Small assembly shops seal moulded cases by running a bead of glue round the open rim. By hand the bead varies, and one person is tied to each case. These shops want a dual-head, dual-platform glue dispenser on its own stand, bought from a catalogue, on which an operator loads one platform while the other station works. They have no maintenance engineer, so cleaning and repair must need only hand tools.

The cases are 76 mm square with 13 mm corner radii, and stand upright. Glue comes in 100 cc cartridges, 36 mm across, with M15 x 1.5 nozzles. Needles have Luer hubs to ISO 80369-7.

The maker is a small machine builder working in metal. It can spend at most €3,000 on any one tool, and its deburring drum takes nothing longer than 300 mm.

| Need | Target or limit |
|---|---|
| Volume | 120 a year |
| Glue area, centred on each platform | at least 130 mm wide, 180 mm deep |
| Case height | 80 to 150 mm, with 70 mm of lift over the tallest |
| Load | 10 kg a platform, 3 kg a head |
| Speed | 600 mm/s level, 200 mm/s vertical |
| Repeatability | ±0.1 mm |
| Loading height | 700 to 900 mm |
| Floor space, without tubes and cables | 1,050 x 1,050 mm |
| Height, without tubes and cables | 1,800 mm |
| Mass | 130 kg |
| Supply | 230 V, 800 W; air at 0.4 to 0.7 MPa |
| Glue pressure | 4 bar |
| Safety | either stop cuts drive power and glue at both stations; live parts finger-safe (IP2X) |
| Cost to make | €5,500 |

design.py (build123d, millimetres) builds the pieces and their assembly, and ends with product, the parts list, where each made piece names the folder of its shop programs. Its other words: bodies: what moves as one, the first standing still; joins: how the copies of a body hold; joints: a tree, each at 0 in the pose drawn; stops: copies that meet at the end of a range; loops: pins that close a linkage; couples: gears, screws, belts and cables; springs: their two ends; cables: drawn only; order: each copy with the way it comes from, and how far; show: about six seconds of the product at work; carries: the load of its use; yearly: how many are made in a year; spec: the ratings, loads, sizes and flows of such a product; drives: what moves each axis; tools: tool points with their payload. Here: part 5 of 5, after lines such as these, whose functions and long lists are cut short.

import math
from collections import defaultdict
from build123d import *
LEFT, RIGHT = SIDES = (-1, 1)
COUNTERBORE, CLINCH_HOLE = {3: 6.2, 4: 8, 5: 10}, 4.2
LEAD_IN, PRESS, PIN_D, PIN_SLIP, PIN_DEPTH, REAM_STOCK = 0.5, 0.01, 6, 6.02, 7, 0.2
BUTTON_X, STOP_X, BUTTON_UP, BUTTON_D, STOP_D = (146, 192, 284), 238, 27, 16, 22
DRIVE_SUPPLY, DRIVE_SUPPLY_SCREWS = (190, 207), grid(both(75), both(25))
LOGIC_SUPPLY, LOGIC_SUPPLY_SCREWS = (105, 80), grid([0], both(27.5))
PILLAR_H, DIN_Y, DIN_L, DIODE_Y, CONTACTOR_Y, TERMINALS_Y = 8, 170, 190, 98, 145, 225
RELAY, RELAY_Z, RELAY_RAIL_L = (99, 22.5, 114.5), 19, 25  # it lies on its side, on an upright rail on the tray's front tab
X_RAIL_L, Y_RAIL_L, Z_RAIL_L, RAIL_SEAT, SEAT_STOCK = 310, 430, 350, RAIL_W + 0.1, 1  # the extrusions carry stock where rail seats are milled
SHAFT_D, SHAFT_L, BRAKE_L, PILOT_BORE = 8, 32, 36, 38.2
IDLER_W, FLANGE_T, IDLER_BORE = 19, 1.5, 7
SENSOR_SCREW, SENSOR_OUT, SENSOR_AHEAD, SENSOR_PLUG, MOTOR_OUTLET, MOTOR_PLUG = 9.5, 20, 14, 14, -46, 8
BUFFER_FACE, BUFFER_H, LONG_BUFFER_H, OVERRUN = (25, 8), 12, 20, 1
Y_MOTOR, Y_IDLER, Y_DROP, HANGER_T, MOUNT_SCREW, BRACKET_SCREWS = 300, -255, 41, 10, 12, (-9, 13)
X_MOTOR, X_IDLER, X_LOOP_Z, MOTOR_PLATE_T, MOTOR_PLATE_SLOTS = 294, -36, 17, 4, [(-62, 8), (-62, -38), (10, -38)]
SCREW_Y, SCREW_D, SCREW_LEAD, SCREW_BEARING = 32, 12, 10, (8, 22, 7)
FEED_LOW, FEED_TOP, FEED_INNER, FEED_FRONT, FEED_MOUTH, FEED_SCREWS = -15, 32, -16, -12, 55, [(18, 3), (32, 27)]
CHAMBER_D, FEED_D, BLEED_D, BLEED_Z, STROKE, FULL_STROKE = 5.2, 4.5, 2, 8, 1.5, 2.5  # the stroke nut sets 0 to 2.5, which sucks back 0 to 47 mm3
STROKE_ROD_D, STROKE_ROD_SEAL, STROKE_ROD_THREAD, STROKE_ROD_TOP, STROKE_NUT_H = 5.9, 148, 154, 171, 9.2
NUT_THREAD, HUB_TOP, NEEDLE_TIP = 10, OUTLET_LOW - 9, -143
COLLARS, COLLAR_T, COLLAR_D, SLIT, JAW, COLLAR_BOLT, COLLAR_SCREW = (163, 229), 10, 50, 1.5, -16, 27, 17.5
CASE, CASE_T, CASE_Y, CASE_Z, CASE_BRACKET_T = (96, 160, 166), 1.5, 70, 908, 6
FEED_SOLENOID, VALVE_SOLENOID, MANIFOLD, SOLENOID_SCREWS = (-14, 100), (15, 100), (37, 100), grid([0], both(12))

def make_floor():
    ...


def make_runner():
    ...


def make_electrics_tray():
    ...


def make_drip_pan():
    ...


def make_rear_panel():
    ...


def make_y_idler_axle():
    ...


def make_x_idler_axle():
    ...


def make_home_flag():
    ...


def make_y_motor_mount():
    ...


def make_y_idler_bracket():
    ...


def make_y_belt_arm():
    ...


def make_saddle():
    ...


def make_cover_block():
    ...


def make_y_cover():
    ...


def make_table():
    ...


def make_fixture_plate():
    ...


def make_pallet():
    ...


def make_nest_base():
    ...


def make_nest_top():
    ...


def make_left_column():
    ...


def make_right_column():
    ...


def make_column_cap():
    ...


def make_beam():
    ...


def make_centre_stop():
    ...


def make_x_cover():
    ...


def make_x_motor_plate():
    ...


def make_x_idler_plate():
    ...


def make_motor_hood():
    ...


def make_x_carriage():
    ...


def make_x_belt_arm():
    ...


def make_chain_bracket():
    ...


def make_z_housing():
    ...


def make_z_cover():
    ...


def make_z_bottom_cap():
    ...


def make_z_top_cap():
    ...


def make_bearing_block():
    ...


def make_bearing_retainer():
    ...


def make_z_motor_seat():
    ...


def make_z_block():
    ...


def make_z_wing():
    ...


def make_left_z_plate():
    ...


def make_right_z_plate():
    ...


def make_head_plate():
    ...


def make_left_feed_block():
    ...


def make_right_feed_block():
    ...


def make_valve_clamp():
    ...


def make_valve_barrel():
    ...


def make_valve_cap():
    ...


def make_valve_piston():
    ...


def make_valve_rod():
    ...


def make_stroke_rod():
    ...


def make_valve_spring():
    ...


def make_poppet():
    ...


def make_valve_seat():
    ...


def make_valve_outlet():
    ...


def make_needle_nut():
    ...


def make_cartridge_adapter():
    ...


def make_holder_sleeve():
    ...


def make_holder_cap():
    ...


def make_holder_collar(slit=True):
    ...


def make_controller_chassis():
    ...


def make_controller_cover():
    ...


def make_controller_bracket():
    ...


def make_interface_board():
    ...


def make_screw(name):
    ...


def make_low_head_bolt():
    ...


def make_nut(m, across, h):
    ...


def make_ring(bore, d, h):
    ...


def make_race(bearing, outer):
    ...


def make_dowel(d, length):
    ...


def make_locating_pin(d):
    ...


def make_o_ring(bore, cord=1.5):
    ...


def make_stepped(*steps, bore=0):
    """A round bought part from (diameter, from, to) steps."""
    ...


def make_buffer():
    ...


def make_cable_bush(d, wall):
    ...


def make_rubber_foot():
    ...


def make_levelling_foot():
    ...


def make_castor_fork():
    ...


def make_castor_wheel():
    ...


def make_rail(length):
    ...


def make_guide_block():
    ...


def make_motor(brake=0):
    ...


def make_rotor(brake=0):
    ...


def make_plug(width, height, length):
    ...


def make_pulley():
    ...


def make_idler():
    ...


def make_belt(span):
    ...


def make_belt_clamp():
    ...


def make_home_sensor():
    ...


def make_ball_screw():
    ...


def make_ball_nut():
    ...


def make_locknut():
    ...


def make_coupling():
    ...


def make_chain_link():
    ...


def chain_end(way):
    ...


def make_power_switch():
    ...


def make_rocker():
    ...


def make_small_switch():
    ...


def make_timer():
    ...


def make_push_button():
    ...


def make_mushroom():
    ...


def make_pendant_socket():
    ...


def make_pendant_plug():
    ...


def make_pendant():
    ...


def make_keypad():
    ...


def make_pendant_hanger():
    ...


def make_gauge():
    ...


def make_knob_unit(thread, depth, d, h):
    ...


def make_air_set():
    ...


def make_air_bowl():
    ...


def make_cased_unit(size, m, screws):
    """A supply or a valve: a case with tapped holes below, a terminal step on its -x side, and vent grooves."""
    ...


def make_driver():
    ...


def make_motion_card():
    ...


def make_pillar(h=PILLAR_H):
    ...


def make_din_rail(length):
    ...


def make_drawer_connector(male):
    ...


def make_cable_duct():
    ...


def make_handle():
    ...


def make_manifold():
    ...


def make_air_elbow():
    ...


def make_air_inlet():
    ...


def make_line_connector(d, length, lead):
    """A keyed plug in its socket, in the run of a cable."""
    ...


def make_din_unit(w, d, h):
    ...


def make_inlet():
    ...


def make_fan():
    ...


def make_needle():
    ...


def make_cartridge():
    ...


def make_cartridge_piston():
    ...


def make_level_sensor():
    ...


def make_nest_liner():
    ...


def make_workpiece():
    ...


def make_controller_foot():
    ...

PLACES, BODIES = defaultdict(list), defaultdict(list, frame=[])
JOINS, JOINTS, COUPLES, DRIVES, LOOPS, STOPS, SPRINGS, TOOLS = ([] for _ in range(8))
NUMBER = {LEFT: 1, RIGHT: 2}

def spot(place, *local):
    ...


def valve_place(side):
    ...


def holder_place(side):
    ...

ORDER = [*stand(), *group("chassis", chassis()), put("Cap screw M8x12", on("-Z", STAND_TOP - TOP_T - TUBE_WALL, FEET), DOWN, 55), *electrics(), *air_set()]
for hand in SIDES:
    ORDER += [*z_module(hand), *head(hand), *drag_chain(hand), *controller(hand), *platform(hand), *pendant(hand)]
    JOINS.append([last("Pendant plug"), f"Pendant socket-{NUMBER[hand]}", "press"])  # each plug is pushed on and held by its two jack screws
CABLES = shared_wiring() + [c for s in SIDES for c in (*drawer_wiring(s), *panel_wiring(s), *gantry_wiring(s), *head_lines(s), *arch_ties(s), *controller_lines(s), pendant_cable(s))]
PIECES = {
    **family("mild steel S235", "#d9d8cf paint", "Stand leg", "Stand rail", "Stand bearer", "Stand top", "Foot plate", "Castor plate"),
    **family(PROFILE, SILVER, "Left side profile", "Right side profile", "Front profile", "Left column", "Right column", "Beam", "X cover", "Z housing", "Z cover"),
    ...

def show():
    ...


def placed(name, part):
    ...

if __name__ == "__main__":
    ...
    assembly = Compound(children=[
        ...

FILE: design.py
        *placed("Y belt arm", make_y_belt_arm()),  # Y belt arm
        *placed("Home flag", make_home_flag()),  # Home flag
        *placed("Saddle", make_saddle()),  # Saddle
        *placed("Y motor mount", make_y_motor_mount()),  # Y motor mount
        *placed("Y idler axle", make_y_idler_axle()),  # Y idler axle
        *placed("Drip pan", make_drip_pan()),  # Drip pan
        *placed("Y idler bracket", make_y_idler_bracket()),  # Y idler bracket
        *placed("Cover block", make_cover_block()),  # Cover block
        *placed("Beam", make_beam()),  # Beam
        *placed("X belt arm", make_x_belt_arm()),  # X belt arm
        *placed("X idler axle", make_x_idler_axle()),  # X idler axle
        *placed("X idler plate", make_x_idler_plate()),  # X idler plate
        *placed("X motor plate", make_x_motor_plate()),  # X motor plate
        *placed("Motor hood", make_motor_hood()),  # Motor hood
        *placed("Centre stop", make_centre_stop()),  # Centre stop
        *placed("Left column", make_left_column()),  # Left column
        *placed("X carriage", make_x_carriage()),  # X carriage
        *placed("Column cap", make_column_cap()),  # Column cap
        *placed("Right column", make_right_column()),  # Right column
        *placed("X cover", make_x_cover()),  # X cover
        *placed("Floor", make_floor()),  # Floor
        *placed("Runner", make_runner()),  # Runner
        *placed("Rear panel", make_rear_panel()),  # Rear panel
        *placed("Electrics tray", make_electrics_tray()),  # Electrics tray
        *placed("Interface board", make_interface_board()),  # Interface board
        *placed("Z block", make_z_block()),  # Z block
        *placed("Z wing", make_z_wing()),  # Z wing
        *placed("Z housing", make_z_housing()),  # Z housing
        *placed("Bearing block", make_bearing_block()),  # Bearing block
        *placed("Bearing retainer", make_bearing_retainer()),  # Bearing retainer
        *placed("Z motor seat", make_z_motor_seat()),  # Z motor seat
        *placed("Z bottom cap", make_z_bottom_cap()),  # Z bottom cap
        *placed("Z top cap", make_z_top_cap()),  # Z top cap
        *placed("Z cover", make_z_cover()),  # Z cover
        *placed("Left feed block", make_left_feed_block()),  # Left feed block
        *placed("Valve clamp", make_valve_clamp()),  # Valve clamp
        *placed("Valve barrel", make_valve_barrel()),  # Valve barrel
        *placed("Valve spring", make_valve_spring()),  # Valve spring
        *placed("Valve rod", make_valve_rod()),  # Valve rod
        *placed("Valve piston", make_valve_piston()),  # Valve piston
        *placed("Stroke rod", make_stroke_rod()),  # Stroke rod
        *placed("Valve seat", make_valve_seat()),  # Valve seat
        *placed("Poppet", make_poppet()),  # Poppet
        *placed("Valve cap", make_valve_cap()),  # Valve cap
        *placed("Valve outlet", make_valve_outlet()),  # Valve outlet
        *placed("Needle nut", make_needle_nut()),  # Needle nut
        *placed("Head plate", make_head_plate()),  # Head plate
        *placed("Holder collar", make_holder_collar()),  # Holder collar
        *placed("Holder sleeve", make_holder_sleeve()),  # Holder sleeve
        *placed("Cartridge adapter", make_cartridge_adapter()),  # Cartridge adapter
        *placed("Holder cap", make_holder_cap()),  # Holder cap
        *placed("Left Z plate", make_left_z_plate()),  # Left Z plate
        *placed("Chain bracket", make_chain_bracket()),  # Chain bracket
        *placed("Controller chassis", make_controller_chassis()),  # Controller chassis
        *placed("Controller cover", make_controller_cover()),  # Controller cover

        *placed("Controller bracket", make_controller_bracket()),  # Controller bracket
        *placed("Y cover", make_y_cover()),  # Y cover
        *placed("Table", make_table()),  # Table
        *placed("Fixture plate", make_fixture_plate()),  # Fixture plate
        *placed("Pallet", make_pallet()),  # Pallet
        *placed("Nest base", make_nest_base()),  # Nest base
        *placed("Nest top", make_nest_top()),  # Nest top
        *placed("Right feed block", make_right_feed_block()),  # Right feed block
        *placed("Right Z plate", make_right_z_plate()),  # Right Z plate
        *placed("Castor fork", make_castor_fork()),  # Castor fork
        *placed("Castor wheel", make_castor_wheel()),  # Castor wheel
        *placed("Levelling foot", make_levelling_foot()),  # Levelling foot
        *placed("Nut M16", make_nut(16, 24, 8)),  # Nut M16
        *placed("Cable bush 20x3", make_cable_bush(20, 3)),  # Cable bush 20x3
        *placed("Cable bush 20x6", make_cable_bush(20, 6)),  # Cable bush 20x6
        *placed("Cable bush 11x6", make_cable_bush(11, 6)),  # Cable bush 11x6
        *placed("Cable duct", make_cable_duct()),  # Cable duct
        *placed("Earth tag", make_ring(4.3, 10, 1)),  # Earth tag
        *placed("Push button", make_push_button()),  # Push button
        *placed("Panel nut M16", make_nut(16, 19, 3)),  # Panel nut M16
        *placed("Stop button", make_stepped((20, -42, -16), (STOP_D, -16, 0), (46, 0, 1.5), (29, 1.5, 14))),  # Stop button
        *placed("Stop mushroom", make_mushroom()),  # Stop mushroom
        *placed("Panel nut M22", make_nut(22, 26, 3)),  # Panel nut M22
        *placed("Power switch", make_power_switch()),  # Power switch
        *placed("Power rocker", make_rocker()),  # Power rocker
        *placed("Pendant socket", make_pendant_socket()),  # Pendant socket
        *placed("Jack post", make_pillar(5)),  # Jack post
        *placed("Y rail", make_rail(Y_RAIL_L)),  # Y rail
        *placed("Guide block", make_guide_block()),  # Guide block
        *placed("Buffer", make_buffer()),  # Buffer
        *placed("Motor", make_motor()),  # Motor
        *placed("Motor rotor", make_rotor()),  # Motor rotor
        *placed("Motor plug", make_plug(16, 6, MOTOR_PLUG)),  # Motor plug
        *placed("Pulley", make_pulley()),  # Pulley
        *placed("Idler", make_idler()),  # Idler
        *placed("Idler inner rings", make_ring(IDLER_BORE, IDLER_BORE + 2.2, IDLER_W)),  # Idler inner rings
        *placed("Washer M4", make_ring(4.3, 9, 0.8)),  # Washer M4
        *placed("Home sensor", make_home_sensor()),  # Home sensor
        *placed("Sensor plug", make_plug(10, 4, SENSOR_PLUG - 3.5)),  # Sensor plug
        *placed("Y belt", make_belt(Y_MOTOR - Y_IDLER)),  # Y belt
        *placed("Belt clamp", make_belt_clamp()),  # Belt clamp
        *placed("X belt", make_belt(X_MOTOR - X_IDLER)),  # X belt
        *placed("X rail", make_rail(X_RAIL_L)),  # X rail
        *placed("Cable bush 17x4", make_cable_bush(17, 4)),  # Cable bush 17x4
        *placed("Cable bush 11x3", make_cable_bush(11, 3)),  # Cable bush 11x3
        *placed("Dowel 6x12", make_dowel(PIN_D, 12)),  # Dowel 6x12
        *placed("Low-head bolt", make_low_head_bolt()),  # Low-head bolt
        *placed("Rubber foot", make_rubber_foot()),  # Rubber foot
        *placed("Drawer socket", make_drawer_connector(male=False)),  # Drawer socket
        *placed("Drawer plug", make_drawer_connector(male=True)),  # Drawer plug
        *placed("Mains inlet", make_inlet()),  # Mains inlet
        *placed("Nut M3", make_nut(3, 5.5, 2.4)),  # Nut M3
        *placed("Nut M4", make_nut(4, 7, 3.2)),  # Nut M4
        *placed("Fan", make_fan()),  # Fan
        *placed("Rear socket", make_stepped((16, -12, 0), (19, 0, 2), (15, 2, 4))),  # Rear socket
        *placed("Rear plug", make_stepped((18, 4, 13), (15, 13, 30), (12, 30, 38))),  # Rear plug
        *placed("Handle", make_handle()),  # Handle
        *placed("DIN rail", make_din_rail(DIN_L)),  # DIN rail
        *placed("Relay rail", make_din_rail(RELAY_RAIL_L)),  # Relay rail
        *placed("Safety relay", make_din_unit(*RELAY[:2], RELAY[2] + 4)),  # Safety relay
        *placed("Diode module", make_din_unit(48, 12, 45)),  # Diode module
        *placed("Contactor", make_din_unit(58, 45, 68)),  # Contactor
        *placed("Terminal block", make_din_unit(48, 50, 56)),  # Terminal block
        *placed("Drive supply", make_cased_unit((215, 115, 30), 4, DRIVE_SUPPLY_SCREWS)),  # Drive supply
        *placed("Logic supply", make_cased_unit((82, 99, 30), 3, LOGIC_SUPPLY_SCREWS)),  # Logic supply
        *placed("Stepper driver", make_driver()),  # Stepper driver
        *placed("Pillar", make_pillar()),  # Pillar
        *placed("Motion card", make_motion_card()),  # Motion card
        *placed("Air set", make_air_set()),  # Air set
        *placed("Air set ring", make_ring(26, 35, 6)),  # Air set ring
        *placed("Air set bowl", make_air_bowl()),  # Air set bowl
        *placed("Air set inlet", make_air_inlet()),  # Air set inlet
        *placed("Z rail", make_rail(Z_RAIL_L)),  # Z rail
        *placed("Ball screw", make_ball_screw()),  # Ball screw
        *placed("Ball nut", make_ball_nut()),  # Ball nut
        *placed("Thrust bearing outer", make_race(SCREW_BEARING, outer=True)),  # Thrust bearing outer
        *placed("Thrust bearing inner", make_race(SCREW_BEARING, outer=False)),  # Thrust bearing inner
        *placed("Long buffer", make_stepped((3, -4, 0), (8, 0, LONG_BUFFER_H))),  # Long buffer
        *placed("Locknut", make_locknut()),  # Locknut
        *placed("Coupling", make_coupling()),  # Coupling
        *placed("Brake motor", make_motor(BRAKE_L)),  # Brake motor
        *placed("Brake motor rotor", make_rotor(BRAKE_L)),  # Brake motor rotor
        *placed("Brake motor plug", make_plug(16, 6, MOTOR_PLUG)),  # Brake motor plug
        *placed("Z motor connector", make_line_connector(15, 44, 5)),  # Z motor connector
        *placed("Z sensor connector", make_line_connector(9, 32, 2)),  # Z sensor connector
        *placed("End bearing outer", make_race(SCREW_BEARING, outer=True)),  # End bearing outer
        *placed("End bearing inner", make_race(SCREW_BEARING, outer=False)),  # End bearing inner
        *placed("Cable bush 7.5x6", make_cable_bush(7.5, 6)),  # Cable bush 7.5x6
        *placed("Seal washer", make_ring(4.3, 9, 0.8)),  # Seal washer
        *placed("Thumb screw", make_stepped((4, -6, 0), (9, 0, 12), (18, 12, 20))),  # Thumb screw
        *placed("O-ring 4.5", make_o_ring(4.5)),  # O-ring 4.5
        *placed("O-ring 10", make_o_ring(10)),  # O-ring 10
        *placed("O-ring 18", make_o_ring(18)),  # O-ring 18
        *placed("O-ring 22", make_o_ring(22)),  # O-ring 22
        *placed("O-ring 3.5", make_o_ring(3.5)),  # O-ring 3.5
        *placed("Stroke nut", make_stepped((8, 0, 5.2), (16, 5.2, STROKE_NUT_H), bore=4)),  # Stroke nut
        *placed("Thin nut M4", make_nut(4, 7, 2.2)),  # Thin nut M4
        *placed("Air elbow", make_air_elbow()),  # Air elbow
        *placed("Air fitting", make_stepped((5, -4, 0), (9.5, 0, 13), (8, 13, 16), bore=2.5)),  # Air fitting
        *placed("Needle", make_needle()),  # Needle
        *placed("Glue trap", make_stepped((14, -12, 0), (20, 0, COLLARS[1] - COLLARS[0] - COLLAR_T), (14, 50, 76))),  # Glue trap
        *placed("Cartridge", make_cartridge()),  # Cartridge
        *placed("Cartridge piston", make_cartridge_piston()),  # Cartridge piston
        *placed("Level sensor", make_level_sensor()),  # Level sensor
        *placed("Lead plug", make_line_connector(12, 32, 3)),  # Lead plug
        *placed("Lead splice", make_line_connector(8, 44, 3)),  # Lead splice
        *placed("O-ring 30", make_o_ring(30)),  # O-ring 30
        *placed("Chain fixed end", chain_end(-1)),  # Chain fixed end
        *placed("Chain link", make_chain_link()),  # Chain link
        *placed("Chain moving end", chain_end(1)),  # Chain moving end
        *placed("Clinch nut", make_stepped((CLINCH_HOLE, -0.9, 0), (6.3, 0, 1.5), bore=3)),  # Clinch nut
        *placed("Timer", make_timer()),  # Timer
        *placed("Controller switch", make_small_switch()),  # Controller switch
        *placed("Pressure gauge", make_gauge()),  # Pressure gauge
        *placed("Vacuum valve", make_knob_unit(10, 28, 12, 16)),  # Vacuum valve
        *placed("Panel nut M10", make_nut(10, 13, 3)),  # Panel nut M10
        *placed("Pressure regulator", make_knob_unit(STOP_D, 40, 29, 24)),  # Pressure regulator
        *placed("Grommet", make_stepped((21.4, -3.5, -CASE_T), (20, -CASE_T, 0), (25, 0, 2), bore=16)),  # Grommet
        *placed("Solenoid valve", make_cased_unit((22, 50, 32), 3, SOLENOID_SCREWS)),  # Solenoid valve
        *placed("Air manifold", make_manifold()),  # Air manifold
        *placed("Controller foot", make_controller_foot()),  # Controller foot
        *placed("Dowel 6x16", make_dowel(PIN_D, 16)),  # Dowel 6x16
        *placed("Locating pin 6", make_locating_pin(6)),  # Locating pin 6
        *placed("Locating pin 8", make_locating_pin(8)),  # Locating pin 8
        *placed("Nest liner", make_nest_liner()),  # Nest liner
        *placed("Workpiece", make_workpiece()),  # Workpiece
        *placed("Pendant", make_pendant()),  # Pendant
        *placed("Pendant keypad", make_keypad()),  # Pendant keypad
        *placed("Pendant hanger", make_pendant_hanger()),  # Pendant hanger
        *placed("Pendant plug", make_pendant_plug()),  # Pendant plug
        *placed("Cap screw M6x10", make_screw("Cap screw M6x10")),  # Cap screw M6x10
        *placed("Button screw M4x6", make_screw("Button screw M4x6")),  # Button screw M4x6
        *placed("Countersunk screw M5x16", make_screw("Countersunk screw M5x16")),  # Countersunk screw M5x16
        *placed("Button screw M4x16", make_screw("Button screw M4x16")),  # Button screw M4x16
        *placed("Cap screw M3x10", make_screw("Cap screw M3x10")),  # Cap screw M3x10
        *placed("Button screw M3x5", make_screw("Button screw M3x5")),  # Button screw M3x5
        *placed("Button screw M4x12", make_screw("Button screw M4x12")),  # Button screw M4x12
        *placed("Set screw M4x5", make_screw("Set screw M4x5")),  # Set screw M4x5
        *placed("Cap screw M4x8", make_screw("Cap screw M4x8")),  # Cap screw M4x8
        *placed("Cap screw M4x45", make_screw("Cap screw M4x45")),  # Cap screw M4x45
        *placed("Button screw M3x4", make_screw("Button screw M3x4")),  # Button screw M3x4
        *placed("Cap screw M4x16", make_screw("Cap screw M4x16")),  # Cap screw M4x16
        *placed("Button screw M4x8", make_screw("Button screw M4x8")),  # Button screw M4x8
        *placed("Button screw M3x6", make_screw("Button screw M3x6")),  # Button screw M3x6
        *placed("Countersunk screw M4x16", make_screw("Countersunk screw M4x16")),  # Countersunk screw M4x16
        *placed("Button screw M4x10", make_screw("Button screw M4x10")),  # Button screw M4x10
        *placed("Button screw M3x12", make_screw("Button screw M3x12")),  # Button screw M3x12
        *placed("Cap screw M3x30", make_screw("Cap screw M3x30")),  # Cap screw M3x30
        *placed("Cap screw M6x20", make_screw("Cap screw M6x20")),  # Cap screw M6x20
        *placed("Cap screw M8x25", make_screw("Cap screw M8x25")),  # Cap screw M8x25
        *placed("Cap screw M8x12", make_screw("Cap screw M8x12")),  # Cap screw M8x12
        *placed("Button screw M3x8", make_screw("Button screw M3x8")),  # Button screw M3x8
        *placed("Countersunk screw M4x12", make_screw("Countersunk screw M4x12")),  # Countersunk screw M4x12
        *placed("Cap screw M4x20", make_screw("Cap screw M4x20")),  # Cap screw M4x20
        *placed("Cap screw M4x12", make_screw("Cap screw M4x12")),  # Cap screw M4x12
        *placed("Button screw M4x20", make_screw("Button screw M4x20")),  # Button screw M4x20
        *placed("Cap screw M5x16", make_screw("Cap screw M5x16")),  # Cap screw M5x16
        *placed("Cap screw M4x50", make_screw("Cap screw M4x50")),  # Cap screw M4x50
        *placed("Countersunk screw M4x10", make_screw("Countersunk screw M4x10")),  # Countersunk screw M4x10
        *placed("Button screw M3x10", make_screw("Button screw M3x10")),  # Button screw M3x10
        *placed("Cap screw M5x55", make_screw("Cap screw M5x55")),  # Cap screw M5x55
    ])

product = {
    "name": "Dual-head dual-platform glue dispenser",
    "yearly": 120,
    "pieces": PIECES, "bodies": BODIES, "joins": JOINS, "joints": JOINTS, "stops": STOPS, "loops": LOOPS, "couples": COUPLES, "springs": SPRINGS,
    "drives": DRIVES, "tools": TOOLS, "order": ORDER,
    # Rails, one of each for a station unless named as shared:
    #   230 V, 3.5 A   shared inlet with 6.3 A fuse > terminal block > drawer socket > drawer plug > front rocker (both poles) > back through plug and socket
    #                  > logic supply, and > shared contactor (one pair of poles a station) > drive supply; brown and blue wires of 1 mm2
    #   earth          terminal block > all four supplies, tags on tray and rear panel, and > the right drawer plug's long pin, which makes first and breaks last,
    #                  > tags on floor, deck and front profile; 1 mm2
    #   48 V, 7.3 A    drive supply > three drivers, set to 4.2 A peak; red cables. They take 80 V: a full-speed stop (1.9 J into 3000 uF) lifts the rail to 60 V
    #   24 V, 2.2 A    logic supply > interface board J1 (fuse 1.5 A); either supply > diode module > shared safety relay, contactor coil and fan; red leads
    #   air, 0.4 to 0.7 MPa   shared air set > manifold > valve solenoid > valve cylinder; manifold > regulator > gauge and feed solenoid > trap > cartridge;
    #                  manifold > ejector. Without current the feed solenoid vents the cartridge through the ejector, whose knob sets the vacuum between shots
    # Loads and inputs; all that lies outside the drawer, but for the controllers, is reached through the drawer connectors:
    #   Y motor, 3 A                    middle driver; black 5 mm cable through the ducts to the motor's plug
    #   X motor, 3 A                    front driver; black 5 mm cable up the column to the motor's plug
    #   Z motor, 3 A; brake, 0.2 A      rear driver; board Q1 and J3; one black 5 mm cable up the column, along the beam and through the drag chain to a connector
    #   Z driver's ready output         board J9, in series with Q1's base: the brake drops when the driver trips or loses its 48 V
    #   step and direction              motion card > drivers, grey 3 mm cables; the steppers run open-loop, without encoders
    #   X, Y, Z home sensors, 15 mA     board J6, J7, J8 > J5 > card; grey 2 mm cables, that of Z through the drag chain to a connector
    #   timer, two solenoids, 0.38 A    board J4: supply from ENABLE by way of the controller's switch, trigger from Q2; black 7 mm cable from the rear socket
    #   level sensor, 10 mA             the timer's input; black 3 mm lead beside the two air tubes
    #   start, pause, pendant           card inputs; grey leads, and the orange cable to the DE-15 socket
    #   reset buttons, the outer ones   in parallel on the safety relay; grey leads
    #   stop buttons, 2 NC each         in series on the safety relay, red 3 mm cables: it drops the contactor (drive supplies off) and both boards' ENABLE
    #                                   (brakes on, timers dead, valves shut, cartridges vented)
    "cables": CABLES,
    "show": show(),
    "carries": [{"on": [f"Table-{n}"], "newtons": 100} for n in (1, 2)],
    "spec": {"grams": 110000,
             "volts": 230, "watts": 800,
             "flows": [{"of": "glue", "bar": 4, "in": spot(holder_place(s), 0, 0, FEED_MOUTH - 5), "out": spot(valve_place(s), 0, 0, NEEDLE_TIP + 2),
                        "open": {f"valve{NUMBER[s]}": STROKE}, "shut": {f"valve{NUMBER[s]}": 0}, "bore": 1.5} for s in SIDES]},
}
